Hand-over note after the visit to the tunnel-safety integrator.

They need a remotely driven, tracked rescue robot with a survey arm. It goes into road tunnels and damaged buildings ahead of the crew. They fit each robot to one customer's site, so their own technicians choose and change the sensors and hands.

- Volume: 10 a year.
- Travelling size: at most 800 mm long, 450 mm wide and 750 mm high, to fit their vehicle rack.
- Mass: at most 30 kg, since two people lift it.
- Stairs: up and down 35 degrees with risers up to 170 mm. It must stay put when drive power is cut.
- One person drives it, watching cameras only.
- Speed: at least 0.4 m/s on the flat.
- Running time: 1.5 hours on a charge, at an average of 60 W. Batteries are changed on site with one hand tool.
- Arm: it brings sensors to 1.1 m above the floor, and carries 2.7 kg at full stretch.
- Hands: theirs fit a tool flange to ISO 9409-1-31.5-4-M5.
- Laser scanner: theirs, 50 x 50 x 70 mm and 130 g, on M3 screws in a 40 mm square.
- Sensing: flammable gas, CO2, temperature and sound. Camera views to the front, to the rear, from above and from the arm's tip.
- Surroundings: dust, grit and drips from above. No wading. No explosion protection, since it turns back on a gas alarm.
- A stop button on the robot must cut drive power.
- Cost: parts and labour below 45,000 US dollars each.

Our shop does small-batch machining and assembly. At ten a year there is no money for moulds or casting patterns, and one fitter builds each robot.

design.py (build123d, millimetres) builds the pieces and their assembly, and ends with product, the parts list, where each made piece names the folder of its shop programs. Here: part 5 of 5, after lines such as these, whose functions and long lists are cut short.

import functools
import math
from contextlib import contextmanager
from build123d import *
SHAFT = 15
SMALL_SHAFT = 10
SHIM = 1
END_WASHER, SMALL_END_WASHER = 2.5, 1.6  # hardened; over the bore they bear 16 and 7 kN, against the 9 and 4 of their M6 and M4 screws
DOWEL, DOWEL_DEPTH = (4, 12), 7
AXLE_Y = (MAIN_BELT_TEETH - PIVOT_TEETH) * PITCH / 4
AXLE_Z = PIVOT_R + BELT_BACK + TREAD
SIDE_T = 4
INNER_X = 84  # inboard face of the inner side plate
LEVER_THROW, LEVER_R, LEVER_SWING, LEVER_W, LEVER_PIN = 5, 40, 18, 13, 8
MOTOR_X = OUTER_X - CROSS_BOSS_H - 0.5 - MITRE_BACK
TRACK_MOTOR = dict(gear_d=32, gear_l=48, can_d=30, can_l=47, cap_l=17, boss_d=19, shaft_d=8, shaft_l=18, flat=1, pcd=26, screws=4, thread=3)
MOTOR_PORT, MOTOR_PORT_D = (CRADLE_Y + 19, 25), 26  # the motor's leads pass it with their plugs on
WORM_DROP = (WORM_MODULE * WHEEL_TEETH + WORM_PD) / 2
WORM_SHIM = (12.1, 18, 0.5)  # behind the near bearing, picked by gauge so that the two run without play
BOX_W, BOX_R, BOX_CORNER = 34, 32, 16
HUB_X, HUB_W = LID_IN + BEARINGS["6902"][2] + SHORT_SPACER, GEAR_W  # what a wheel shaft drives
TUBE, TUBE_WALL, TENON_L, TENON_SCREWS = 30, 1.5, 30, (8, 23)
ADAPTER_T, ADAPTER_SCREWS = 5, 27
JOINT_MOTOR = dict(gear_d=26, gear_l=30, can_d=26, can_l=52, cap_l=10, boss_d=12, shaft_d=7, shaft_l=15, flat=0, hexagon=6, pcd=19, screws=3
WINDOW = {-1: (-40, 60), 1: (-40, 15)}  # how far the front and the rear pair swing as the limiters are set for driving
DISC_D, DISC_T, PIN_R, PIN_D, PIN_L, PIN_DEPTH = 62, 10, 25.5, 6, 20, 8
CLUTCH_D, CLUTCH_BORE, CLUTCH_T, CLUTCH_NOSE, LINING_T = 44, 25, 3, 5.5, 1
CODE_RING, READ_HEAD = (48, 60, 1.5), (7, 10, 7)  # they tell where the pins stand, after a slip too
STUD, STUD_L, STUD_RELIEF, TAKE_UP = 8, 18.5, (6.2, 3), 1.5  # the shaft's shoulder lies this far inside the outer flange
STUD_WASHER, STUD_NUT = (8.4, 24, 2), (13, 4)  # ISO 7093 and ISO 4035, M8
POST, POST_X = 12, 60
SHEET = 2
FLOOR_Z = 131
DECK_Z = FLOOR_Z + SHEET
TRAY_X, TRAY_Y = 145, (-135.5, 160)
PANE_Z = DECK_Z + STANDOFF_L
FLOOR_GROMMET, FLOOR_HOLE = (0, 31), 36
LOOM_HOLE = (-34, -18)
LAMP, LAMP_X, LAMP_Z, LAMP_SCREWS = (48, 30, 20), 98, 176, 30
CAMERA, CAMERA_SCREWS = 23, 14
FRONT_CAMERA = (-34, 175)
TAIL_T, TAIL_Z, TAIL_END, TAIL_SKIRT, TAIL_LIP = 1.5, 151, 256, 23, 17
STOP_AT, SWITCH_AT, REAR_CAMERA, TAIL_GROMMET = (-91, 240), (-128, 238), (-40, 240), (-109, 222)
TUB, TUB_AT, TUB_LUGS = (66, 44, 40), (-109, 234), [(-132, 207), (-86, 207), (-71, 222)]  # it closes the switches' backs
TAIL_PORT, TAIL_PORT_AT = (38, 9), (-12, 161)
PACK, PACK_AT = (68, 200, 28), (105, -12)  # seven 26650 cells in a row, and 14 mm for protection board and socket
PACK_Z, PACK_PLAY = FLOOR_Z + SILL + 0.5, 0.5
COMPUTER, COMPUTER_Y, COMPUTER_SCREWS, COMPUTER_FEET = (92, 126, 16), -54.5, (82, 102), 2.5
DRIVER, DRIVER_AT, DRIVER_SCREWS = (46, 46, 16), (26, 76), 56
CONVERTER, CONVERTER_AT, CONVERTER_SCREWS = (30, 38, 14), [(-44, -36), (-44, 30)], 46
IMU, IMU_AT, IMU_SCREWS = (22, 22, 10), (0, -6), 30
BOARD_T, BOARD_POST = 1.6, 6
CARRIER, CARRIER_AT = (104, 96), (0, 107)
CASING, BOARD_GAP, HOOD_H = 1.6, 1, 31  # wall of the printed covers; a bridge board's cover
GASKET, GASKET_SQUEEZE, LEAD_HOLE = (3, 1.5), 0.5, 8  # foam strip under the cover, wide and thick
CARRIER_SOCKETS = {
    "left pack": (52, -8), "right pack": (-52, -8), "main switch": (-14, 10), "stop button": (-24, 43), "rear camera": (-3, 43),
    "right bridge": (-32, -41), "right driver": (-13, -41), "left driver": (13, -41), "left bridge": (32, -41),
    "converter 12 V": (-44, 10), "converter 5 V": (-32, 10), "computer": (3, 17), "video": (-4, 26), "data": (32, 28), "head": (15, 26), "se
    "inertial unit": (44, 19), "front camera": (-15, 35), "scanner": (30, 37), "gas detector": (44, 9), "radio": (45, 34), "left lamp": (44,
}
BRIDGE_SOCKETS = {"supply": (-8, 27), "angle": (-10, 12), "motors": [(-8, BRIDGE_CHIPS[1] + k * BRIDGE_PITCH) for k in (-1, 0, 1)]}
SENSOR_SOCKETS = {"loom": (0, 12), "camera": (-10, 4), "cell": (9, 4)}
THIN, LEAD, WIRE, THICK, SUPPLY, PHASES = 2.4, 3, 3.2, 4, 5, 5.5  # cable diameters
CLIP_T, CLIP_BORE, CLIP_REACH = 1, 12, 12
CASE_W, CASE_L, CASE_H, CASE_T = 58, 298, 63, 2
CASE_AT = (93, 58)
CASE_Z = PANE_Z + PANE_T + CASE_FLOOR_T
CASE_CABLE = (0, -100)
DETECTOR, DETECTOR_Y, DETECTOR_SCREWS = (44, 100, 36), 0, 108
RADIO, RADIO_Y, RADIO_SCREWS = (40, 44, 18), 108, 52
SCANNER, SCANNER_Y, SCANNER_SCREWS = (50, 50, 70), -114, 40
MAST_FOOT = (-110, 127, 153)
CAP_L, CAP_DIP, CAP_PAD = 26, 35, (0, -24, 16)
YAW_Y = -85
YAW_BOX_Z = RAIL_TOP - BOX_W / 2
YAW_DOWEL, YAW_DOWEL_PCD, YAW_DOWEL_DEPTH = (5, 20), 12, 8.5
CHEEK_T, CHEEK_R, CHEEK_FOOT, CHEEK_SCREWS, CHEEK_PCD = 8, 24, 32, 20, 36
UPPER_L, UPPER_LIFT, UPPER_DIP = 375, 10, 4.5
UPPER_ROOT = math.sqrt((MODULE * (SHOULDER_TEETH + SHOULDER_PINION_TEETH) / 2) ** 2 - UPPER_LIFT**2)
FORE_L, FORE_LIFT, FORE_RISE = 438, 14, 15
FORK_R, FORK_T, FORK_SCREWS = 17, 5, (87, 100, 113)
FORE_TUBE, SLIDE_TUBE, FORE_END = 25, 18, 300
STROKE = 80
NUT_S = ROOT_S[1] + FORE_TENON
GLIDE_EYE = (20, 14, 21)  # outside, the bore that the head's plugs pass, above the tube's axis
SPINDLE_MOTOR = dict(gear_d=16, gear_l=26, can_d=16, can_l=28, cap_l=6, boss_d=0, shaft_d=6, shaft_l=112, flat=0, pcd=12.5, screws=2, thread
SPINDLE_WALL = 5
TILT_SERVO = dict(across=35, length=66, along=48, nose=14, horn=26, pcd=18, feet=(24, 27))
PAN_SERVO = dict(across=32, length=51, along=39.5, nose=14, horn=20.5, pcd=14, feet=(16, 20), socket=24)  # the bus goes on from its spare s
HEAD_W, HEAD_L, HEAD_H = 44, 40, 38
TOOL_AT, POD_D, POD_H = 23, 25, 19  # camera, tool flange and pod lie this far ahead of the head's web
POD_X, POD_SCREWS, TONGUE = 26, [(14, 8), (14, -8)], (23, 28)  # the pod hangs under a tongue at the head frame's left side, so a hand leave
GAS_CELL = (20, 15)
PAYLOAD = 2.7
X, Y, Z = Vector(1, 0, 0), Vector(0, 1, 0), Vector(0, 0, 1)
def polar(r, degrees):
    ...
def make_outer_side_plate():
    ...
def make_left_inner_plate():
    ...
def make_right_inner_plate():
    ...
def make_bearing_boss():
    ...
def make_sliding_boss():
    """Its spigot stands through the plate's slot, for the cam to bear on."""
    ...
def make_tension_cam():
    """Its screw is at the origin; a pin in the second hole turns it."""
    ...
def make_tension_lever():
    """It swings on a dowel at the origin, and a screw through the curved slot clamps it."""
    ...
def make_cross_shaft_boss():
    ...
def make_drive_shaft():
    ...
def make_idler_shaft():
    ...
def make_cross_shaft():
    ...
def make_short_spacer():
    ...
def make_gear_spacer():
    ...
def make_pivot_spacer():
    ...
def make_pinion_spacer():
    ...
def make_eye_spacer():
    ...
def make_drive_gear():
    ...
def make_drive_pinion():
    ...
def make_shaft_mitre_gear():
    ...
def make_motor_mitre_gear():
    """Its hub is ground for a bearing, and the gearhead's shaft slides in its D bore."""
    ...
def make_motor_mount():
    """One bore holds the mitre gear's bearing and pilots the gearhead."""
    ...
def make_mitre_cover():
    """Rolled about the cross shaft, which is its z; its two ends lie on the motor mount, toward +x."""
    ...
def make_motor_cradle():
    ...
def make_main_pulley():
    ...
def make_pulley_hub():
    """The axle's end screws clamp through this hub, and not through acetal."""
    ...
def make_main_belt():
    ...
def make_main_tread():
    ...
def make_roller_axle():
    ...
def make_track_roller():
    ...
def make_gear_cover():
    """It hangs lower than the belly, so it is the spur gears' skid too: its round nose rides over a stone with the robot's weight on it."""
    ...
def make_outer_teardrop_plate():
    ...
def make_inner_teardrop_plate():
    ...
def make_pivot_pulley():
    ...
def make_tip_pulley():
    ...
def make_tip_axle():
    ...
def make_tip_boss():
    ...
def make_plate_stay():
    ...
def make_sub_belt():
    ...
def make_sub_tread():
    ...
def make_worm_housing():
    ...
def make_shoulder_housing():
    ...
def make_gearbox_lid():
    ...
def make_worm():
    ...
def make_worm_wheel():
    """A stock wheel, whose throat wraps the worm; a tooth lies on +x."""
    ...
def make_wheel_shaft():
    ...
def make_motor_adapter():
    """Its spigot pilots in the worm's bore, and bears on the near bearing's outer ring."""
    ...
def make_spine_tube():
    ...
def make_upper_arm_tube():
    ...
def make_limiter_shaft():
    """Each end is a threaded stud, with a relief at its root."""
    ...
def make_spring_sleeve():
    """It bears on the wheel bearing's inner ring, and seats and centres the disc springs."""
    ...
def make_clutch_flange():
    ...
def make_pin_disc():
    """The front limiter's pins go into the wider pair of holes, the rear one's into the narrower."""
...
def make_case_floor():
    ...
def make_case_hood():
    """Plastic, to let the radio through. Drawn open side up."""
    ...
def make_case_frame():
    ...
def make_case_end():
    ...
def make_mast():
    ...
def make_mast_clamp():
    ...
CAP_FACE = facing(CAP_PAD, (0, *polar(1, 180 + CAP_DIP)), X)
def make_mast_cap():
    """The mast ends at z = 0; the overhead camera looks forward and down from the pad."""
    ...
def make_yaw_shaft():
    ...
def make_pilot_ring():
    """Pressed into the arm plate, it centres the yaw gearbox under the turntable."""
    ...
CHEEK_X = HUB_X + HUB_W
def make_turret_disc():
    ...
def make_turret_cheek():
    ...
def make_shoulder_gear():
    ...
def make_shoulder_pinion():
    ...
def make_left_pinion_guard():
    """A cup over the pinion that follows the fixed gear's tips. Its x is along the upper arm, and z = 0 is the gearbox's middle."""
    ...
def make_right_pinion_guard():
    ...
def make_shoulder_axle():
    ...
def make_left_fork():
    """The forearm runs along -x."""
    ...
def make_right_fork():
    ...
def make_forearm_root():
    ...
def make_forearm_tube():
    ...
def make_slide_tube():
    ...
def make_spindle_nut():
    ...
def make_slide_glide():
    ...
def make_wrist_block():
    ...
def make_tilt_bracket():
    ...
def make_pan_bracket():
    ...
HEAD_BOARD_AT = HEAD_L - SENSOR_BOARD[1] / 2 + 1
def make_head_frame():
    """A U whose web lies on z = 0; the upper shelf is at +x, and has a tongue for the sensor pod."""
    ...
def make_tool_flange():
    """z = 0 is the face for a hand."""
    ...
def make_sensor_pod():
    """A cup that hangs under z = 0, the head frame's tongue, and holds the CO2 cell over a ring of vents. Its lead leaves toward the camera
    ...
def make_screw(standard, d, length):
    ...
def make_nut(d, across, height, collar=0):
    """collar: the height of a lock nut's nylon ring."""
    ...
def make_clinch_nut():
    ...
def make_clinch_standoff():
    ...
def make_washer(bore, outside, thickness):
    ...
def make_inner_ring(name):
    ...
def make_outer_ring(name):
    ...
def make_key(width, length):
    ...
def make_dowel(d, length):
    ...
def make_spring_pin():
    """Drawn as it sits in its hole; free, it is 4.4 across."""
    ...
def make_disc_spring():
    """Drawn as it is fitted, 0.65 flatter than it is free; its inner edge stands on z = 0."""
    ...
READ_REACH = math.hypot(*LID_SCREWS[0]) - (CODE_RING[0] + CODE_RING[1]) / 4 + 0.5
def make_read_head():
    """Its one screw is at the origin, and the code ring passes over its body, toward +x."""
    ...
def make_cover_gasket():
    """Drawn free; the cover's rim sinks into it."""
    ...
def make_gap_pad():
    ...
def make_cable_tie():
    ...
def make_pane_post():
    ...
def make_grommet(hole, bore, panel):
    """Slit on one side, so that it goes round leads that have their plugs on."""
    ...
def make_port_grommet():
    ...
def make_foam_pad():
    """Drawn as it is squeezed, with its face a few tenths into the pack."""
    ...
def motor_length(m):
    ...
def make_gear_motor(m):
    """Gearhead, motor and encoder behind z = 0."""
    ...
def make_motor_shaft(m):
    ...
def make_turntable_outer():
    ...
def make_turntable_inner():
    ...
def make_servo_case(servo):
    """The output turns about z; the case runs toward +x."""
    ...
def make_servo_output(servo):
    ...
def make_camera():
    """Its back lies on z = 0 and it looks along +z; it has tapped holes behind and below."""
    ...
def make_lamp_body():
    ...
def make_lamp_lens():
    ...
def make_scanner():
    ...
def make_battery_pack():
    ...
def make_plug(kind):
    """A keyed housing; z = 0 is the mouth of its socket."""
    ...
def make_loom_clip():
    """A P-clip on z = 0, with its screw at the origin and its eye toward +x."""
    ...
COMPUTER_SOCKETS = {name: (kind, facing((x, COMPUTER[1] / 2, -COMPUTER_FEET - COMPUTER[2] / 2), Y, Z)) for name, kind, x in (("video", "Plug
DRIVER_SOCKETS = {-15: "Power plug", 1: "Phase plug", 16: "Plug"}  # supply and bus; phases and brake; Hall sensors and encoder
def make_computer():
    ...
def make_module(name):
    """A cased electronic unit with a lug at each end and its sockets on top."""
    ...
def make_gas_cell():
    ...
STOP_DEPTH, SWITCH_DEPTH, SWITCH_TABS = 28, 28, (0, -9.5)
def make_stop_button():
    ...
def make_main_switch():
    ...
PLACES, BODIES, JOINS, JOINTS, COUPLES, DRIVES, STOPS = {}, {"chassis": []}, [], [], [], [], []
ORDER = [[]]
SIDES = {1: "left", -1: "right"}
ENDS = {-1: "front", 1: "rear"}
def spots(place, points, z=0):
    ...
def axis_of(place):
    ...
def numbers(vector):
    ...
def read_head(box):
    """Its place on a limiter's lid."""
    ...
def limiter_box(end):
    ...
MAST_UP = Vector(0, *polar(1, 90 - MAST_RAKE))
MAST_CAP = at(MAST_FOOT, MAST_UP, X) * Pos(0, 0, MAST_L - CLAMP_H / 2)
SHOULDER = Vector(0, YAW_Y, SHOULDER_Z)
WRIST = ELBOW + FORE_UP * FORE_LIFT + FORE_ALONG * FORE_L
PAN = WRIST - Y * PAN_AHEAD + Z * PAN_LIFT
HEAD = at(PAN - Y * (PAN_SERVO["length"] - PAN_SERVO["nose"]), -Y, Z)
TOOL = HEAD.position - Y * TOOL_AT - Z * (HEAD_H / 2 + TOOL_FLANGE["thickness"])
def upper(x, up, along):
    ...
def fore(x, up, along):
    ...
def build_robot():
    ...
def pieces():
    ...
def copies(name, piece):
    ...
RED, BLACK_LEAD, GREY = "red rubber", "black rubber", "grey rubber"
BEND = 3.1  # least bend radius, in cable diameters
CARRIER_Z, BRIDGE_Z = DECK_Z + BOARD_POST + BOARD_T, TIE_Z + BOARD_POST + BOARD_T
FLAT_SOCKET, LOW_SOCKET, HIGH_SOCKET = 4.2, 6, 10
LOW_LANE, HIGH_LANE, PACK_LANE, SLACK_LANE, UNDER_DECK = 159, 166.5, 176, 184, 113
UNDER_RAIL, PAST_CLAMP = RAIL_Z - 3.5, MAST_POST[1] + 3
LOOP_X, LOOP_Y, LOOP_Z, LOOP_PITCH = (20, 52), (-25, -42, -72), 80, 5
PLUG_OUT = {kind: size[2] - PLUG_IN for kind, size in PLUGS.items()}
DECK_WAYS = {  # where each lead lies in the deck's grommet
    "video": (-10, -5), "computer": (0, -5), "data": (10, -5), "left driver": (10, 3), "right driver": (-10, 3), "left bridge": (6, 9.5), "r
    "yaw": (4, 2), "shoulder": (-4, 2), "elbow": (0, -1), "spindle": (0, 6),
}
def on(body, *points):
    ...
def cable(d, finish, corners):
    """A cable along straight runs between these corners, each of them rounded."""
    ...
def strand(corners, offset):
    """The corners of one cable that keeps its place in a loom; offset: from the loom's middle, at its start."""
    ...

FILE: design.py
def carrier_socket(name):
    return CARRIER_AT[0] + CARRIER_SOCKETS[name][0], CARRIER_AT[1] + CARRIER_SOCKETS[name][1]


def from_carrier(socket, height, lane, aside=0):
    x, y = carrier_socket(socket)
    return [(x + aside, y, CARRIER_Z + height), (x + aside, y, lane)]


def from_bridge(side, socket, height=HIGH_SOCKET):
    """Up through the cover's seam; the further back a socket lies, the higher is its lead's lane."""
    x, y, _ = spots(BRIDGES[side], [(HOOD_SEAM, socket[1])])[0]
    lane = LOOP_Z + LOOP_PITCH * sum(lead.Y < y - 1 for lead in spots(BRIDGES[side], HOOD_LEADS))
    return [(x, y, BRIDGE_Z + height), (x, y, lane)]


def service_loop(side, socket, back=LOOP_X[0]):
    """Forward and back again, which lets the belly plate down with the lead plugged in."""
    start = from_bridge(side, socket)
    x, _, z = start[1]
    return start + [(x, LOOP_Y[0], z), (side * LOOP_X[1], LOOP_Y[1], z), (side * LOOP_X[1], LOOP_Y[2], z), (side * back, LOOP_Y[2], z)]


def through_grommet(centre, offset, z0, z1):
    return [(centre[0] + offset[0], centre[1] + offset[1], z) for z in (z0, z1)]


def up_to_deck(name, side, socket, lane):
    """From a bridge board's socket, past the limiters' motors and through the deck's grommet."""
    slack = service_loop(side, socket)
    return slack + [(side * LOOP_X[0], 12, (slack[-1][2] + UNDER_DECK) / 2 + 2)] + through_grommet(FLOOR_GROMMET, DECK_WAYS[name], UNDER_DECK + 7, lane)


def into_plug(point, z, lane):
    return [(*point, lane), (*point, z + PLUG_OUT["Plug"])]


def fixed(d, finish, *runs):
    return cable(d, finish, on("chassis", *[p for run in runs for p in run]))

def supply_cables():
    cables, port_z = [], TAIL_PORT_AT[1]
    face, middle, low = PACK_AT[1] + PACK[1] / 2 + PLUG_OUT["Power plug"], PACK_Z + PACK[2] / 2, CARRIER_Z + 2.5
    for side, name in SIDES.items():  # a loop above each pack lets it slide right out
        edge, y = carrier_socket(f"{name} pack")
        for finish, aside in ((RED, 2.5 * side), (BLACK_LEAD, -2.5 * side)):
            out, back = side * (PACK_AT[0] + aside), side * (POST_X + 18 - aside)
            cables.append(fixed(WIRE, finish, [(out, face, middle), (out, face + 10.5, middle), (out, face + 10.5, SLACK_LANE), (out, 40 - aside, SLACK_LANE), (back, 40 - aside, SLACK_LANE),
                                               (back, y + aside, SLACK_LANE), (back, y + aside, low), (edge - side * 6, y + aside, low)]))
    tail = [(THIN, RED, from_carrier("main switch", HIGH_SOCKET, port_z, aside), (0.6 * aside, 1.5), (SWITCH_AT[0], SWITCH_AT[1] + tab, TAIL_Z - SWITCH_DEPTH)) for aside, tab in zip((2.5, -2.5), SWITCH_TABS)]
    tail += [(1.6, finish, from_carrier("stop button", LOW_SOCKET, port_z, aside), (aside, -2), (STOP_AT[0] + 3 * aside, STOP_AT[1], TAIL_Z + TAIL_T - STOP_DEPTH))
             for finish, aside in ((BLACK_LEAD, 1), (RED, -1))]
    in_tub = TAIL_Z - TUB[2] + 4
    for k, (d, finish, start, offset, end) in enumerate(tail):
        turn = (start[0][0], TRAY_Y[1] + 25 - 4 * k, port_z)
        dip = [(x - POST_X, y - 3 * k, UNDER_RAIL) for x, y in ((POST, TRAY_Y[1] + 38), (-POST, TRAY_Y[1] + 42))]
        cables.append(fixed(d, finish, start, [turn], dip, through_grommet(TAIL_GROMMET, offset, port_z + 1, in_tub), [(*end[:2], in_tub), end]))
    lane, by_rail = HIGH_LANE + 1.2, POST / 2 + 4 - POST_X
    cables.append(fixed(SUPPLY, GREY, from_carrier("converter 12 V", HIGH_SOCKET, lane), [(by_rail, 70, lane), (by_rail, 10, lane)], into_plug(CONVERTER_AT[0], DECK_Z + CONVERTER[2], lane)))
    cables.append(fixed(THICK, GREY, from_carrier("converter 5 V", HIGH_SOCKET, HIGH_LANE), into_plug(CONVERTER_AT[1], DECK_Z + CONVERTER[2], HIGH_LANE)))
    for name, (_, mouth) in COMPUTER_SOCKETS.items():
        end = Vector(0, COMPUTER_Y + PLUG_OUT["Plug"], FLOOR_Z) + mouth.origin
        cables.append(fixed(THICK, GREY, from_carrier(name, HIGH_SOCKET if name == "computer" else FLAT_SOCKET, HIGH_LANE), through_grommet(FLOOR_GROMMET, DECK_WAYS[name], HIGH_LANE, end.Z), [end]))
    return cables


def drive_cables():
    cables, motor_z = [], AXLE_Z + WORM_DROP
    for side, name in SIDES.items():
        supply, phases, sensors = [Vector(side * (INNER_X - DRIVER[2] - PLUG_OUT[kind]), DRIVER_AT[0] + y, DRIVER_AT[1]) for y, kind in DRIVER_SOCKETS.items()]
        turn = lambda plug_end, d: plug_end - X * side * (BEND * d + 0.3)
        cables.append(fixed(SUPPLY, RED, from_carrier(f"{name} driver", HIGH_SOCKET, HIGH_LANE), through_grommet(FLOOR_GROMMET, DECK_WAYS[f"{name} driver"], HIGH_LANE, UNDER_DECK),
                            [turn(supply, SUPPLY) + Z * (UNDER_DECK - supply.Z - 4), turn(supply, SUPPLY), supply]))
        for d, start, (y, z) in ((PHASES, phases, (1, -2.5)), (THICK, sensors, (-1.5, 3.3))):
            port = Vector(side * (INNER_X + SIDE_T + 7), MOTOR_PORT[0] + y, AXLE_Z + MOTOR_PORT[1] + z)
            cap = Vector(side * MOTOR_X, port.Y, AXLE_Z)
            cables.append(fixed(d, BLACK_LEAD, [start, turn(start, d), (turn(start, d).X, port.Y, port.Z), port, cap + (port - cap).normalized() * (TRACK_MOTOR["can_d"] / 2 - 1)]))
        cables.append(fixed(SUPPLY, RED, from_carrier(f"{name} bridge", HIGH_SOCKET, HIGH_LANE), up_to_deck(f"{name} bridge", side, BRIDGE_SOCKETS["supply"], HIGH_LANE)[::-1]))
    cap_r, cap_y = JOINT_MOTOR["can_d"] / 2 - 1, AXLE_Y - BOX_R - ADAPTER_T - motor_length(JOINT_MOTOR) + JOINT_MOTOR["cap_l"] / 2
    for end, socket in zip(ENDS, BRIDGE_SOCKETS["motors"][::2]):
        side, head = -end, read_head(limiter_box(end))
        cables.append(fixed(THICK, BLACK_LEAD, service_loop(side, socket, cap_r + 14), [(side * x, end * cap_y, motor_z) for x in (cap_r + 14, cap_r)]))
        leaves = min((spots(head, [(READ_REACH, way * READ_HEAD[1] / 2), (READ_REACH, way * (READ_HEAD[1] / 2 + 10))], READ_HEAD[2] / 2) for way in (1, -1)), key=lambda run: run[1].Z)
        socket = from_bridge(side, BRIDGE_SOCKETS["angle"], LOW_SOCKET)
        bight = [(leaves[0].X, end * 76, DRIVER_AT[1]), (side * LOOP_X[1], end * 76, UNDER_DECK - 5), (side * LOOP_X[1], socket[0][1] + end * 18, UNDER_DECK - 5)]
        cables.append(fixed(THIN, GREY, leaves, bight, socket[::-1]))
    yaw_cap = YAW_Y + AXLE_Y - cap_y
    cables.append(fixed(THICK, BLACK_LEAD, up_to_deck("yaw", 1, BRIDGE_SOCKETS["motors"][1], YAW_BOX_Z), [(WORM_DROP - cap_r, yaw_cap, YAW_BOX_Z)]))
    return cables


def sensor_cables():
    lamp_y, port_z = TRAY_Y[0] + SHEET, TAIL_PORT_AT[1]

    def over_pack(name, socket, x, lift=0):
        """Under the deck rail, and forward above the battery pack; lift: for a thick lead's wider bend."""
        start = from_carrier(name, socket, UNDER_RAIL + lift)
        return start + [(POST_X + 10, start[0][1], UNDER_RAIL - lift / 2), (x, start[0][1], PACK_LANE)]

    def into_case(offset, height):
        return through_grommet(in_case([CASE_CABLE])[0], offset, PACK_LANE, CASE_Z + height)

    scanner_y, (hole_x, hole_y) = CASE_AT[1] + SCANNER_Y + SCANNER[1] / 2, in_case([SCANNER_CABLE])[0]
    mast_foot, eye = Vector(MAST_FOOT) - MAST_UP * 17.5, MAST_CAP * CAP_FACE.location
    past_bolt = Plane(MAST_CAP).y_dir * 3
    behind_eye = eye.position - axis_of(eye) * (3 - CAP_PAD[1]) / math.cos(math.radians(CAP_DIP))
    over_clamp = from_carrier("right lamp", LOW_SOCKET, UNDER_RAIL) + [(-45, PAST_CLAMP + 5, UNDER_RAIL), (-POST_X, PAST_CLAMP, UNDER_RAIL), (-74, PAST_CLAMP, UNDER_RAIL), (-88, PAST_CLAMP + 3, PACK_LANE)]
    camera = from_carrier("rear camera", LOW_SOCKET, port_z)
    camera_z, lead_y = TAIL_Z + TAIL_T + CAMERA / 2, REAR_CAMERA[1] - CAMERA / 2
    return [
        fixed(THICK, BLACK_LEAD, over_pack("scanner", FLAT_SOCKET, 85, 4), into_case((-3, -2), 20), [(hole_x, hole_y, CASE_Z + 42), (hole_x, hole_y, CASE_Z + CASE_H + 14), (hole_x, scanner_y, CASE_Z + CASE_H + 14)]),
        fixed(THIN, GREY, over_pack("gas detector", FLAT_SOCKET, 92), into_case((-3, 3), 50), into_plug(in_case([(0, DETECTOR_Y)])[0], CASE_Z + DETECTOR[2], CASE_Z + 50)),
        fixed(THIN, GREY, over_pack("radio", LOW_SOCKET, 89), into_case((3, 0), 55), into_plug(in_case([(0, RADIO_Y)])[0], CASE_Z + RADIO[2], CASE_Z + 55)),
        *[fixed(THIN, RED, over_pack("left lamp", LOW_SOCKET, 96) if side > 0 else over_clamp, [(side * (LAMP_X + 6), -60, PACK_LANE), (side * LAMP_X, lamp_y + 20, LAMP_Z), (side * LAMP_X, lamp_y, LAMP_Z)])
          for side in SIDES],
        fixed(THIN, GREY, from_carrier("inertial unit", FLAT_SOCKET, LOW_LANE), [(18, 52, LOW_LANE), (18, 16, LOW_LANE)], into_plug(IMU_AT, DECK_Z + IMU[2], LOW_LANE)),
        fixed(THIN, BLACK_LEAD, from_carrier("front camera", LOW_SOCKET, LOW_LANE), [(-22, 60, LOW_LANE), (-22, -40, LOW_LANE), (-40, -56, LOW_LANE),
              (-40, lamp_y + 30, LOW_LANE), (FRONT_CAMERA[0], lamp_y + 9, LOW_LANE), (FRONT_CAMERA[0], lamp_y + 9, FRONT_CAMERA[1]), (FRONT_CAMERA[0], lamp_y, FRONT_CAMERA[1])]),
        fixed(THIN, BLACK_LEAD, camera, [(camera[0][0], lead_y - 38, port_z), (REAR_CAMERA[0], lead_y - 18, camera_z), (REAR_CAMERA[0], lead_y, camera_z)]),
        fixed(THIN, BLACK_LEAD, from_carrier("mast camera", LOW_SOCKET, UNDER_RAIL), [(-57, 149, UNDER_RAIL), (-59, 147, mast_foot.Z), (-80, 140, mast_foot.Z), mast_foot + past_bolt, behind_eye, eye.position]),
    ]


def arm_cables():
    """Five cables rise through the centre pane, loop round the turret and follow the arm's right side from clip to clip."""
    lift = CLIP_T + CLIP_BORE / 2
    turret = SHOULDER + Vector(-CHEEK_X - CHEEK_T - lift, *polar(CHEEK_PCD / 2, 135)) + Z * CLIP_REACH
    arm_x, arm_up, fork_x = -TUBE / 2 - lift, UPPER_LIFT - CLIP_REACH, -HUB_X - FORK_T - lift
    first, second, loop_z = UPPER_ROOT + BOX_R + TENON_SCREWS[1], UPPER_L - BOX_R - TENON_SCREWS[1], PANE_Z + 10
    loom = (on("chassis", (*LOOM_HOLE, LOW_LANE), (*LOOM_HOLE, loop_z), (-100, -25, loop_z), (-97, turret.Y - 26, loop_z))
            + on("yaw", (turret.X, turret.Y - 24, loop_z + 12), turret - Y * 24, turret + Y * 16)
            + on("shoulder", upper(-68, 64, first - 50), upper(arm_x, arm_up, first - 15), upper(arm_x, arm_up, first + 16), upper(arm_x, arm_up, second - 110), upper(arm_x, arm_up, second + 12),
                 upper(-48, -8, UPPER_L - 22), upper(-50, -4, UPPER_L + 26))
            + on("elbow", fore(-50, 22, -22), fore(-44, 28, 40), fore(fork_x, CLIP_REACH, FORK_SCREWS[2] - 22), fore(fork_x, CLIP_REACH, FORK_SCREWS[2] + 26), fore(-50, -62, 185), fore(-50, -62, 225))
            + on("extension", fore(-28, 26, 250), fore(0, GLIDE_EYE[2], 278), fore(0, GLIDE_EYE[2], FORE_END + 40)))
    shoulder, elbow, spindle, bus, head = [strand(loom, Vector(polar(3.5, 72 * k))) for k in range(5)]
    cap_r, cap_s = JOINT_MOTOR["can_d"] / 2 - 1, BOX_R + ADAPTER_T + motor_length(JOINT_MOTOR) - JOINT_MOTOR["cap_l"] / 2
    into_motor = lambda s: on("shoulder", upper(-27, UPPER_LIFT - WORM_DROP, s), upper(-cap_r, UPPER_LIFT - WORM_DROP, s))
    tails = [shoulder[:10] + into_motor(UPPER_ROOT + cap_s), elbow[:11] + into_motor(UPPER_L - cap_s),
             spindle[:15] + on("elbow", fore(-30, 40, 25), fore(0, 34, 58), fore(0, 0, 65), fore(0, 0, NUT_S - SPINDLE_WALL - motor_length(SPINDLE_MOTOR)))]
    leads = [("shoulder", -1, 0, THICK), ("elbow", -1, 1, THICK), ("spindle", 1, 2, LEAD)]
    cables = [cable(d, RED, on("chassis", *up_to_deck(name, side, BRIDGE_SOCKETS["motors"][k], LOW_LANE - 5)) + tail) for (name, side, k, d), tail in zip(leads, tails)]

    tilt_top, pan_side = TILT_SERVO["across"] / 2, -PAN_SERVO["across"] / 2
    on_head = lambda x, ahead, z: HEAD.position + Vector(x, -ahead, z)
    board_z = HEAD_H / 2 + BOARD_POST + BOARD_T + LOW_SOCKET

    def into_head(name, rise, socket):
        x, y = SENSOR_SOCKETS[name]
        return on("pan", on_head(x, HEAD_BOARD_AT - y, board_z + rise), on_head(x, HEAD_BOARD_AT - y, board_z + socket - LOW_SOCKET))

    from_deck = lambda name, height, x: on("chassis", *from_carrier(name, height, HIGH_LANE - 3), (x, 86, HIGH_LANE - 3), (x - 4, 20, LOW_LANE + 3))
    camera_z, cell_z = SHEET + (CAMERA - HEAD_H) / 2, HEAD_H / 2 - SHEET - 2.5
    return cables + [
        cable(THICK, BLACK_LEAD, from_deck("servo bus", HIGH_SOCKET, -26) + bus + on("extension", fore(8, tilt_top + 16, FORE_L - 32), fore(8, tilt_top, FORE_L - 32))),
        cable(THICK, BLACK_LEAD, from_deck("head", FLAT_SOCKET, -20) + head + on("extension", fore(-6, tilt_top + 14, FORE_L - 40)) + on("tilt", WRIST + Vector(-6, -20, 64)) + into_head("loom", 16, FLAT_SOCKET)),
        cable(LEAD, BLACK_LEAD, on("extension", fore(-14, -tilt_top, FORE_L - 32), fore(-14, -tilt_top - 16, FORE_L - 32)) + on("tilt", WRIST + Vector(-70, -4, -45), PAN + Vector(-70, -4, -14))
              + on("pan", PAN + Vector(pan_side - 16, -24, 0), PAN + Vector(pan_side, -24, 0))),
        cable(2, BLACK_LEAD, on("pan", on_head(0, TOOL_AT - CAMERA / 2, camera_z), on_head(0, 5, camera_z), on_head(-25, 5, camera_z), on_head(-25, 16, board_z + 8)) + into_head("camera", 8, LOW_SOCKET)),
        cable(2, BLACK_LEAD, on("pan", on_head(POD_X - GAS_CELL[0] / 2, TOOL_AT, cell_z), on_head(7, TOOL_AT, cell_z), on_head(7, 4, cell_z), on_head(26, 4, cell_z), on_head(26, 4, board_z + 8)) + into_head("cell", 8, FLAT_SOCKET)),
    ]


def harness():
    return supply_cables() + drive_cables() + sensor_cables() + arm_cables()


if __name__ == "__main__":
    build_robot()
    assembly = Compound(children=[
        *copies("Left inner plate", make_left_inner_plate()),  # Left inner plate
        *copies("Bearing boss", make_bearing_boss()),  # Bearing boss
        *copies("Cross shaft boss", make_cross_shaft_boss()),  # Cross shaft boss
        *copies("Sliding boss", make_sliding_boss()),  # Sliding boss
        *copies("Tension cam", make_tension_cam()),  # Tension cam
        *copies("Cross shaft", make_cross_shaft()),  # Cross shaft
        *copies("Shaft mitre gear", make_shaft_mitre_gear()),  # Shaft mitre gear
        *copies("Shim 10x16", make_washer(SMALL_SHAFT + 0.1, 16, 0.5)),  # Shim 10x16
        *copies("Motor mount", make_motor_mount()),  # Motor mount
        *copies("Track motor", make_gear_motor(TRACK_MOTOR)),  # Track motor
        *copies("Track motor shaft", make_motor_shaft(TRACK_MOTOR)),  # Track motor shaft
        *copies("Motor mitre gear", make_motor_mitre_gear()),  # Motor mitre gear
        *copies("Motor cradle", make_motor_cradle()),  # Motor cradle
        *copies("Mitre cover", make_mitre_cover()),  # Mitre cover
        *copies("Pinion spacer", make_pinion_spacer()),  # Pinion spacer
        *copies("Drive pinion", make_drive_pinion()),  # Drive pinion
        *copies("Large washer M4", make_washer(4.3, 12, 1)),  # Large washer M4
        *copies("Thick washer M4", make_washer(4.3, 12, SMALL_END_WASHER)),  # Thick washer M4
        *copies("Drive shaft", make_drive_shaft()),  # Drive shaft
        *copies("Gear spacer", make_gear_spacer()),  # Gear spacer
        *copies("Drive gear", make_drive_gear()),  # Drive gear
        *copies("Large washer M6", make_washer(6.4, 18, END_WASHER)),  # Large washer M6
        *copies("Idler shaft", make_idler_shaft()),  # Idler shaft
        *copies("Short spacer", make_short_spacer()),  # Short spacer
        *copies("Gear cover", make_gear_cover()),  # Gear cover
        *copies("Servo driver", make_module("Servo driver")),  # Servo driver
        *copies("Plug", make_plug("Plug")),  # Plug
        *copies("Power plug", make_plug("Power plug")),  # Power plug
        *copies("Phase plug", make_plug("Phase plug")),  # Phase plug
        *copies("Plug 4-way", make_plug("Plug 4-way")),  # Plug 4-way
        *copies("Plug 6-way", make_plug("Plug 6-way")),  # Plug 6-way
        *copies("Plug 10-way", make_plug("Plug 10-way")),  # Plug 10-way
        *copies("Motor grommet", make_grommet(MOTOR_PORT_D, MOTOR_PORT_D - 4, SIDE_T)),  # Motor grommet
        *copies("Roller axle", make_roller_axle()),  # Roller axle
        *copies("Cross member", make_cross_member()),  # Cross member
        *copies("Right inner plate", make_right_inner_plate()),  # Right inner plate
        *copies("Spine tube", make_spine_tube()),  # Spine tube
        *copies("Spring pin 4x30", make_spring_pin()),  # Spring pin 4x30
        *copies("Worm housing", make_worm_housing()),  # Worm housing
        *copies("Motor adapter", make_motor_adapter()),  # Motor adapter
        *copies("Joint motor", make_gear_motor(JOINT_MOTOR)),  # Joint motor
        *copies("Joint motor shaft", make_motor_shaft(JOINT_MOTOR)),  # Joint motor shaft
        *copies("Worm", make_worm()),  # Worm
        *copies("Worm wheel", make_worm_wheel()),  # Worm wheel
        *copies("Wheel shaft", make_wheel_shaft()),  # Wheel shaft
        *copies("Limiter shaft", make_limiter_shaft()),  # Limiter shaft
        *copies("Shim 12x18", make_washer(*WORM_SHIM)),  # Shim 12x18
        *copies("Shim 15x21", make_washer(SHAFT + 0.1, 21, SHIM)),  # Shim 15x21
        *copies("Gearbox lid", make_gearbox_lid()),  # Gearbox lid
        *copies("Read head", make_read_head()),  # Read head
        *copies("Spring sleeve", make_spring_sleeve()),  # Spring sleeve
        *copies("Disc spring", make_disc_spring()),  # Disc spring
        *copies("Clutch flange", make_clutch_flange()),  # Clutch flange
        *copies("Clutch lining", make_washer(CLUTCH_BORE, CLUTCH_D, LINING_T)),  # Clutch lining
        *copies("Code ring", make_washer(*CODE_RING)),  # Code ring
        *copies("Pin disc", make_pin_disc()),  # Pin disc
        *copies("Dowel 6x20", make_dowel(PIN_D, PIN_L)),  # Dowel 6x20
        *copies("Pivot sleeve", make_pivot_sleeve()),  # Pivot sleeve
        *copies("Large washer M8", make_washer(*STUD_WASHER)),  # Large washer M8
        *copies("Thin nut M8", make_nut(STUD, *STUD_NUT)),  # Thin nut M8
        *copies("Stop arm", make_stop_arm()),  # Stop arm
        *copies("Crossbar", make_crossbar()),  # Crossbar
        *copies("Tie bar", make_tie_bar()),  # Tie bar
        *copies("Belly plate", make_belly_plate()),  # Belly plate
        *copies("Clinch standoff", make_clinch_standoff()),  # Clinch standoff
        *copies("Bridge board", make_bridge_board()),  # Bridge board
        *copies("Cover gasket", make_cover_gasket()),  # Cover gasket
        *copies("Gap pad", make_gap_pad()),  # Gap pad
        *copies("Bridge cover", make_bridge_cover()),  # Bridge cover
        *copies("Socket cover", make_socket_cover()),  # Socket cover
        *copies("Lead grommet", make_grommet(LEAD_HOLE, SUPPLY, CASING)),  # Lead grommet
        *copies("Pulley hub", make_pulley_hub()),  # Pulley hub
        *copies("Main pulley", make_main_pulley()),  # Main pulley
        *copies("Track roller", make_track_roller()),  # Track roller
        *copies("Main belt", make_main_belt()),  # Main belt
        *copies("Main tread", make_main_tread()),  # Main tread
        *copies("Outer side plate", make_outer_side_plate()),  # Outer side plate
        *copies("Dowel 4x8", make_dowel(DOWEL[0], LEVER_PIN)),  # Dowel 4x8
        *copies("Tension lever", make_tension_lever()),  # Tension lever
        *copies("Pivot spacer", make_pivot_spacer()),  # Pivot spacer
        *copies("Inner teardrop plate", make_inner_teardrop_plate()),  # Inner teardrop plate
        *copies("Tip boss", make_tip_boss()),  # Tip boss
        *copies("Plate stay", make_plate_stay()),  # Plate stay
        *copies("Bar bracket", make_bar_bracket()),  # Bar bracket
        *copies("Nut M4", make_nut(4, 7, 3.2)),  # Nut M4
        *copies("Pivot pulley", make_pivot_pulley()),  # Pivot pulley
        *copies("Tip pulley", make_tip_pulley()),  # Tip pulley
        *copies("Tip axle", make_tip_axle()),  # Tip axle
        *copies("Sub belt", make_sub_belt()),  # Sub belt
        *copies("Sub tread", make_sub_tread()),  # Sub tread
        *copies("Outer teardrop plate", make_outer_teardrop_plate()),  # Outer teardrop plate
        *copies("Lower post", make_lower_post()),  # Lower post
        *copies("Deck tray", make_deck_tray()),  # Deck tray
        *copies("Clinch nut", make_clinch_nut()),  # Clinch nut
        *copies("Computer", make_computer()),  # Computer
        *copies("Deck grommet", make_grommet(FLOOR_HOLE, FLOOR_HOLE - 6, SHEET)),  # Deck grommet
        *copies("Carrier board", make_carrier_board()),  # Carrier board
        *copies("Converter 12 V", make_module("Converter 12 V")),  # Converter 12 V
        *copies("Converter 5 V", make_module("Converter 5 V")),  # Converter 5 V
        *copies("Inertial unit", make_module("Inertial unit")),  # Inertial unit
        *copies("Lamp bar", make_lamp_bar()),  # Lamp bar
        *copies("Lamp body", make_lamp_body()),  # Lamp body
        *copies("Lamp lens", make_lamp_lens()),  # Lamp lens
        *copies("Camera", make_camera()),  # Camera
        *copies("Tail plate", make_tail_plate()),  # Tail plate
        *copies("Stop button", make_stop_button()),  # Stop button
        *copies("Stop button nut", make_nut(16, 19, 4)),  # Stop button nut
        *copies("Main switch", make_main_switch()),  # Main switch
        *copies("Main switch nut", make_nut(12, 14, 2.5)),  # Main switch nut
        *copies("Tail grommet", make_grommet(14, 10, TAIL_T)),  # Tail grommet
        *copies("Switch tub", make_switch_tub()),  # Switch tub
        *copies("Port grommet", make_port_grommet()),  # Port grommet
        *copies("Mirrored battery shoe", make_mirrored_battery_shoe()),  # Mirrored battery shoe
        *copies("Battery shoe", make_battery_shoe()),  # Battery shoe
        *copies("Pane post", make_pane_post()),  # Pane post
        *copies("Mast post", make_mast_post()),  # Mast post
        *copies("Mast clamp", make_mast_clamp()),  # Mast clamp
        *copies("Mast", make_mast()),  # Mast
        *copies("Cable tie", make_cable_tie()),  # Cable tie
        *copies("Upper post", make_upper_post()),  # Upper post
        *copies("Tail post", make_tail_post()),  # Tail post
        *copies("Front upright", make_front_upright()),  # Front upright
        *copies("Deck rail", make_deck_rail()),  # Deck rail
        *copies("Turntable outer ring", make_turntable_outer()),  # Turntable outer ring
        *copies("Turntable inner ring", make_turntable_inner()),  # Turntable inner ring
        *copies("Yaw shaft", make_yaw_shaft()),  # Yaw shaft
        *copies("Dowel 5x20", make_dowel(*YAW_DOWEL)),  # Dowel 5x20
        *copies("Arm plate", make_arm_plate()),  # Arm plate
        *copies("Pilot ring", make_pilot_ring()),  # Pilot ring
        *copies("Centre pane", make_centre_pane()),  # Centre pane
        *copies("Right pane", make_right_pane()),  # Right pane
        *copies("Left pane", make_left_pane()),  # Left pane
        *copies("Case floor", make_case_floor()),  # Case floor
        *copies("Case frame", make_case_frame()),  # Case frame
        *copies("Gas detector", make_module("Gas detector")),  # Gas detector
        *copies("Wireless adapter", make_module("Wireless adapter")),  # Wireless adapter
        *copies("Nut M3", make_nut(3, 5.5, 2.4)),  # Nut M3
        *copies("Case hood", make_case_hood()),  # Case hood
        *copies("Case grommet", make_grommet(12, 8, CASE_T)),  # Case grommet
        *copies("Laser scanner", make_scanner()),  # Laser scanner
        *copies("Case end", make_case_end()),  # Case end
        *copies("Mast cap", make_mast_cap()),  # Mast cap
        *copies("Lock nut M3", make_nut(3, 5.5, 2.4, collar=1.6)),  # Lock nut M3
        *copies("Turret disc", make_turret_disc()),  # Turret disc
        *copies("Turret cheek", make_turret_cheek()),  # Turret cheek
        *copies("Shoulder gear", make_shoulder_gear()),  # Shoulder gear
        *copies("Loom clip", make_loom_clip()),  # Loom clip
        *copies("Shoulder housing", make_shoulder_housing()),  # Shoulder housing
        *copies("Eye spacer", make_eye_spacer()),  # Eye spacer
        *copies("Shoulder pinion", make_shoulder_pinion()),  # Shoulder pinion
        *copies("Left pinion guard", make_left_pinion_guard()),  # Left pinion guard
        *copies("Right pinion guard", make_right_pinion_guard()),  # Right pinion guard
        *copies("Upper arm tube", make_upper_arm_tube()),  # Upper arm tube
        *copies("Shoulder axle", make_shoulder_axle()),  # Shoulder axle
        *copies("Left fork", make_left_fork()),  # Left fork
        *copies("Right fork", make_right_fork()),  # Right fork
        *copies("Forearm root", make_forearm_root()),  # Forearm root
        *copies("Dowel 4x12", make_dowel(*DOWEL)),  # Dowel 4x12
        *copies("Spindle motor", make_gear_motor(SPINDLE_MOTOR)),  # Spindle motor
        *copies("Spindle motor shaft", make_motor_shaft(SPINDLE_MOTOR)),  # Spindle motor shaft
        *copies("Forearm tube", make_forearm_tube()),  # Forearm tube
        *copies("Spindle nut", make_spindle_nut()),  # Spindle nut
        *copies("Slide tube", make_slide_tube()),  # Slide tube
        *copies("Slide glide", make_slide_glide()),  # Slide glide
        *copies("Wrist block", make_wrist_block()),  # Wrist block
        *copies("Tilt servo case", make_servo_case(TILT_SERVO)),  # Tilt servo case
        *copies("Tilt servo output", make_servo_output(TILT_SERVO)),  # Tilt servo output
        *copies("Tilt bracket", make_tilt_bracket()),  # Tilt bracket
        *copies("Pan bracket", make_pan_bracket()),  # Pan bracket
        *copies("Pan servo case", make_servo_case(PAN_SERVO)),  # Pan servo case
        *copies("Pan servo output", make_servo_output(PAN_SERVO)),  # Pan servo output
        *copies("Head frame", make_head_frame()),  # Head frame
        *copies("Tool flange", make_tool_flange()),  # Tool flange
        *copies("Sensor pod", make_sensor_pod()),  # Sensor pod
        *copies("CO2 cell", make_gas_cell()),  # CO2 cell

        *copies("Sensor board", make_sensor_board()),  # Sensor board
        *copies("Battery pack", make_battery_pack()),  # Battery pack
        *copies("Side panel", make_side_panel()),  # Side panel
        *copies("Foam pad", make_foam_pad()),  # Foam pad
        *copies("Bearing 6800 inner ring", make_inner_ring("6800")),  # Bearing 6800 inner ring
        *copies("Bearing 6800 outer ring", make_outer_ring("6800")),  # Bearing 6800 outer ring
        *copies("Bearing 6804 inner ring", make_inner_ring("6804")),  # Bearing 6804 inner ring
        *copies("Bearing 6804 outer ring", make_outer_ring("6804")),  # Bearing 6804 outer ring
        *copies("Bearing 6900 inner ring", make_inner_ring("6900")),  # Bearing 6900 inner ring
        *copies("Bearing 6900 outer ring", make_outer_ring("6900")),  # Bearing 6900 outer ring
        *copies("Bearing 6902 inner ring", make_inner_ring("6902")),  # Bearing 6902 inner ring
        *copies("Bearing 6902 outer ring", make_outer_ring("6902")),  # Bearing 6902 outer ring
        *copies("Bearing 7001 inner ring", make_inner_ring("7001")),  # Bearing 7001 inner ring
        *copies("Bearing 7001 outer ring", make_outer_ring("7001")),  # Bearing 7001 outer ring
        *copies("Button screw M2.5x4", make_screw("ISO7380", 2.5, 4)),  # Button screw M2.5x4
        *copies("Button screw M2.5x6", make_screw("ISO7380", 2.5, 6)),  # Button screw M2.5x6
        *copies("Button screw M3x6", make_screw("ISO7380", 3, 6)),  # Button screw M3x6
        *copies("Button screw M3x8", make_screw("ISO7380", 3, 8)),  # Button screw M3x8
        *copies("Button screw M3x10", make_screw("ISO7380", 3, 10)),  # Button screw M3x10
        *copies("Button screw M3x12", make_screw("ISO7380", 3, 12)),  # Button screw M3x12
        *copies("Button screw M3x30", make_screw("ISO7380", 3, 30)),  # Button screw M3x30
        *copies("Button screw M4x8", make_screw("ISO7380", 4, 8)),  # Button screw M4x8
        *copies("Button screw M4x10", make_screw("ISO7380", 4, 10)),  # Button screw M4x10
        *copies("Button screw M4x12", make_screw("ISO7380", 4, 12)),  # Button screw M4x12
        *copies("Button screw M4x14", make_screw("ISO7380", 4, 14)),  # Button screw M4x14
        *copies("Button screw M4x16", make_screw("ISO7380", 4, 16)),  # Button screw M4x16
        *copies("Button screw M4x25", make_screw("ISO7380", 4, 25)),  # Button screw M4x25
        *copies("Button screw M5x12", make_screw("ISO7380", 5, 12)),  # Button screw M5x12
        *copies("Button screw M5x20", make_screw("ISO7380", 5, 20)),  # Button screw M5x20
        *copies("Button screw M6x12", make_screw("ISO7380", 6, 12)),  # Button screw M6x12
        *copies("Cap screw M2x6", make_screw("ISO4762", 2, 6)),  # Cap screw M2x6
        *copies("Cap screw M2.5x6", make_screw("ISO4762", 2.5, 6)),  # Cap screw M2.5x6
        *copies("Cap screw M2.5x10", make_screw("ISO4762", 2.5, 10)),  # Cap screw M2.5x10
        *copies("Cap screw M3x8", make_screw("ISO4762", 3, 8)),  # Cap screw M3x8
        *copies("Cap screw M3x10", make_screw("ISO4762", 3, 10)),  # Cap screw M3x10
        *copies("Cap screw M3x12", make_screw("ISO4762", 3, 12)),  # Cap screw M3x12
        *copies("Cap screw M3x14", make_screw("ISO4762", 3, 14)),  # Cap screw M3x14
        *copies("Cap screw M4x25", make_screw("ISO4762", 4, 25)),  # Cap screw M4x25
        *copies("Cap screw M5x65", make_screw("ISO4762", 5, 65)),  # Cap screw M5x65
        *copies("Cap screw M5x70", make_screw("ISO4762", 5, 70)),  # Cap screw M5x70
        *copies("Hexagon bolt M4x12", make_screw("ISO4017", 4, 12)),  # Hexagon bolt M4x12
        *copies("Hexagon bolt M6x12", make_screw("ISO4017", 6, 12)),  # Hexagon bolt M6x12
        *copies("Key 3x12", make_key(3, 12)),  # Key 3x12
        *copies("Key 5x12", make_key(5, 12)),  # Key 5x12
        *copies("Key 5x14", make_key(5, 14)),  # Key 5x14
        *copies("Key 5x16", make_key(5, 16)),  # Key 5x16
        *copies("Key 5x20", make_key(5, 20)),  # Key 5x20
        *copies("Key 5x25", make_key(5, 25)),  # Key 5x25
        *copies("Sunk screw M3x8", make_screw("ISO10642", 3, 8)),  # Sunk screw M3x8
        *copies("Sunk screw M3x10", make_screw("ISO10642", 3, 10)),  # Sunk screw M3x10
        *copies("Sunk screw M3x12", make_screw("ISO10642", 3, 12)),  # Sunk screw M3x12
        *copies("Sunk screw M4x8", make_screw("ISO10642", 4, 8)),  # Sunk screw M4x8
        *copies("Sunk screw M4x10", make_screw("ISO10642", 4, 10)),  # Sunk screw M4x10
        *copies("Sunk screw M4x12", make_screw("ISO10642", 4, 12)),  # Sunk screw M4x12
        *copies("Sunk screw M4x16", make_screw("ISO10642", 4, 16)),  # Sunk screw M4x16
        *copies("Sunk screw M5x16", make_screw("ISO10642", 5, 16)),  # Sunk screw M5x16
    ])
    product = {
        "name": "Tracked rescue robot with passive sub-crawlers and survey arm",
        "yearly": 10,
        "pieces": pieces(),
        "bodies": BODIES,
        "joins": JOINS,
        "tolerances": {"together": [["Yaw shaft", "Turret disc"]]},
        "joints": JOINTS,
        "stops": STOPS,
        "couples": COUPLES,
        "drives": DRIVES,
        # The rated load belongs to a hand module on the tool flange, which isn't drawn
        # With that load at full reach the robot stands only while the limiters hold the sub-crawlers down.
        "tools": [{"on": "Tool flange-1", "at": numbers(TOOL), "payload_kg": PAYLOAD}],
        # Rails, all shared out by the carrier board. The two packs are never joined:
        #   23 V, 15 A a side   each pack feeds its own side's driver and bridge board through its fuse, its relay and a 10 A fuse a lead;
        #                       a diode across the relay returns braking current to the pack, and a 26 V suppressor guards the rail
        #   23 V, 7 A           logic: from both packs through a diode each, a fuse and the main switch; converters, scanner, two lamps behind a transistor,
        #                       and the controllers and encoders of drivers and bridge boards, which so stay on through a stop
        #   stop line           from the logic rail through the stop button and the computer's watchdog contact to all three relays' coils,
        #                       and to the enable inputs of drivers and bridges; when it opens, the track and tilt brakes close by their springs
        #   12 V, 8 A           converter: computer, four cameras, gas detector, sensor board; the servos behind the third relay
        #   5 V, 5 A            converter: inertial unit and radio
        # Every lead that leaves a rail has a quick fuse within its contacts' and cores' rating: 0.25 A for a camera, the inertial unit and the stop line,
        #   0.5 for a lamp, head and detector, 1 for the scanner, 1.5 for the radio, 2 for the computer and for the drives' controllers, 5 for the servos.
        #   Each pattern of pins has a housing of its own, so only like leads can change places.
        # Track motors: a servo driver each (5 A, 15 A peak). Supply lead 5 mm (2 x 1 mm2, logic supply, bus, enable) and motor lead 5.5 mm
        #   (3 x 1 mm2, brake pair) in 23 A plugs; Hall sensors and encoder, seven cores, in a 4 mm lead with its own plug.
        # Front limiter, yaw and spindle motors: left bridge board; shoulder, elbow and rear limiter motors: right one (3.6 A a bridge,
        #   0.4 A for the spindle). Supply lead 5 mm; motor leads 4 mm (2 x 0.5 mm2, four cores for the encoder), the spindle's 3 mm;
        #   a three-core lead from each limiter's read head. Worms and lead screw lock themselves.
        # Computer: three leads: supply, watchdog, lamps and bus; four videos and sound; the scanner's two Ethernet pairs and the radio's USB pair.
        # Tilt and pan servos: one 4 mm bus lead (2 x 0.75 mm2), passed on from servo to servo, and from there to a hand. Head camera, LEDs, microphone,
        #   thermistor and CO2 cell: sensor board, 4 mm head lead of four twisted pairs (supply, bus, video, balanced sound at line level).
        #   Scanner (23 V and two twisted pairs, 4 mm), detector, radio, inertial unit, cameras, lamps: a lead each to the carrier board.
        # On the boards each lead ends where its plug would begin, and those plugs aren't drawn
        "cables": harness(),
        "order": ORDER[0],
        "show": [
            {"light": True, "seconds": 0.3},
            {"move": {"left track": 360, "right track": 360}, "seconds": 1.2},
            {"move": {"front pair": 45, "rear pair": WINDOW[1][1]}, "seconds": 0.8},
            {"move": {"front pair": 0, "rear pair": 0}, "seconds": 0.5},
            {"move": {"shoulder": 100, "elbow": 90, **{f"{name} {joint}": way * WINDOW[end][1] for end, name in ENDS.items() for joint, way in (("limiter", -1), ("pair", 1))}}, "seconds": 1.5},
            {"move": {"yaw": 50, "extension": STROKE, "tilt": -40, "pan": 50}, "seconds": 1.2},
            {"move": {"yaw": -40, "pan": -50}, "seconds": 1},
        ],
        # The pieces listed come to a seventh more.
        "spec": {"grams": 23000, "volts": 23, "watts": 60, "run_hours": 1.5},
    }
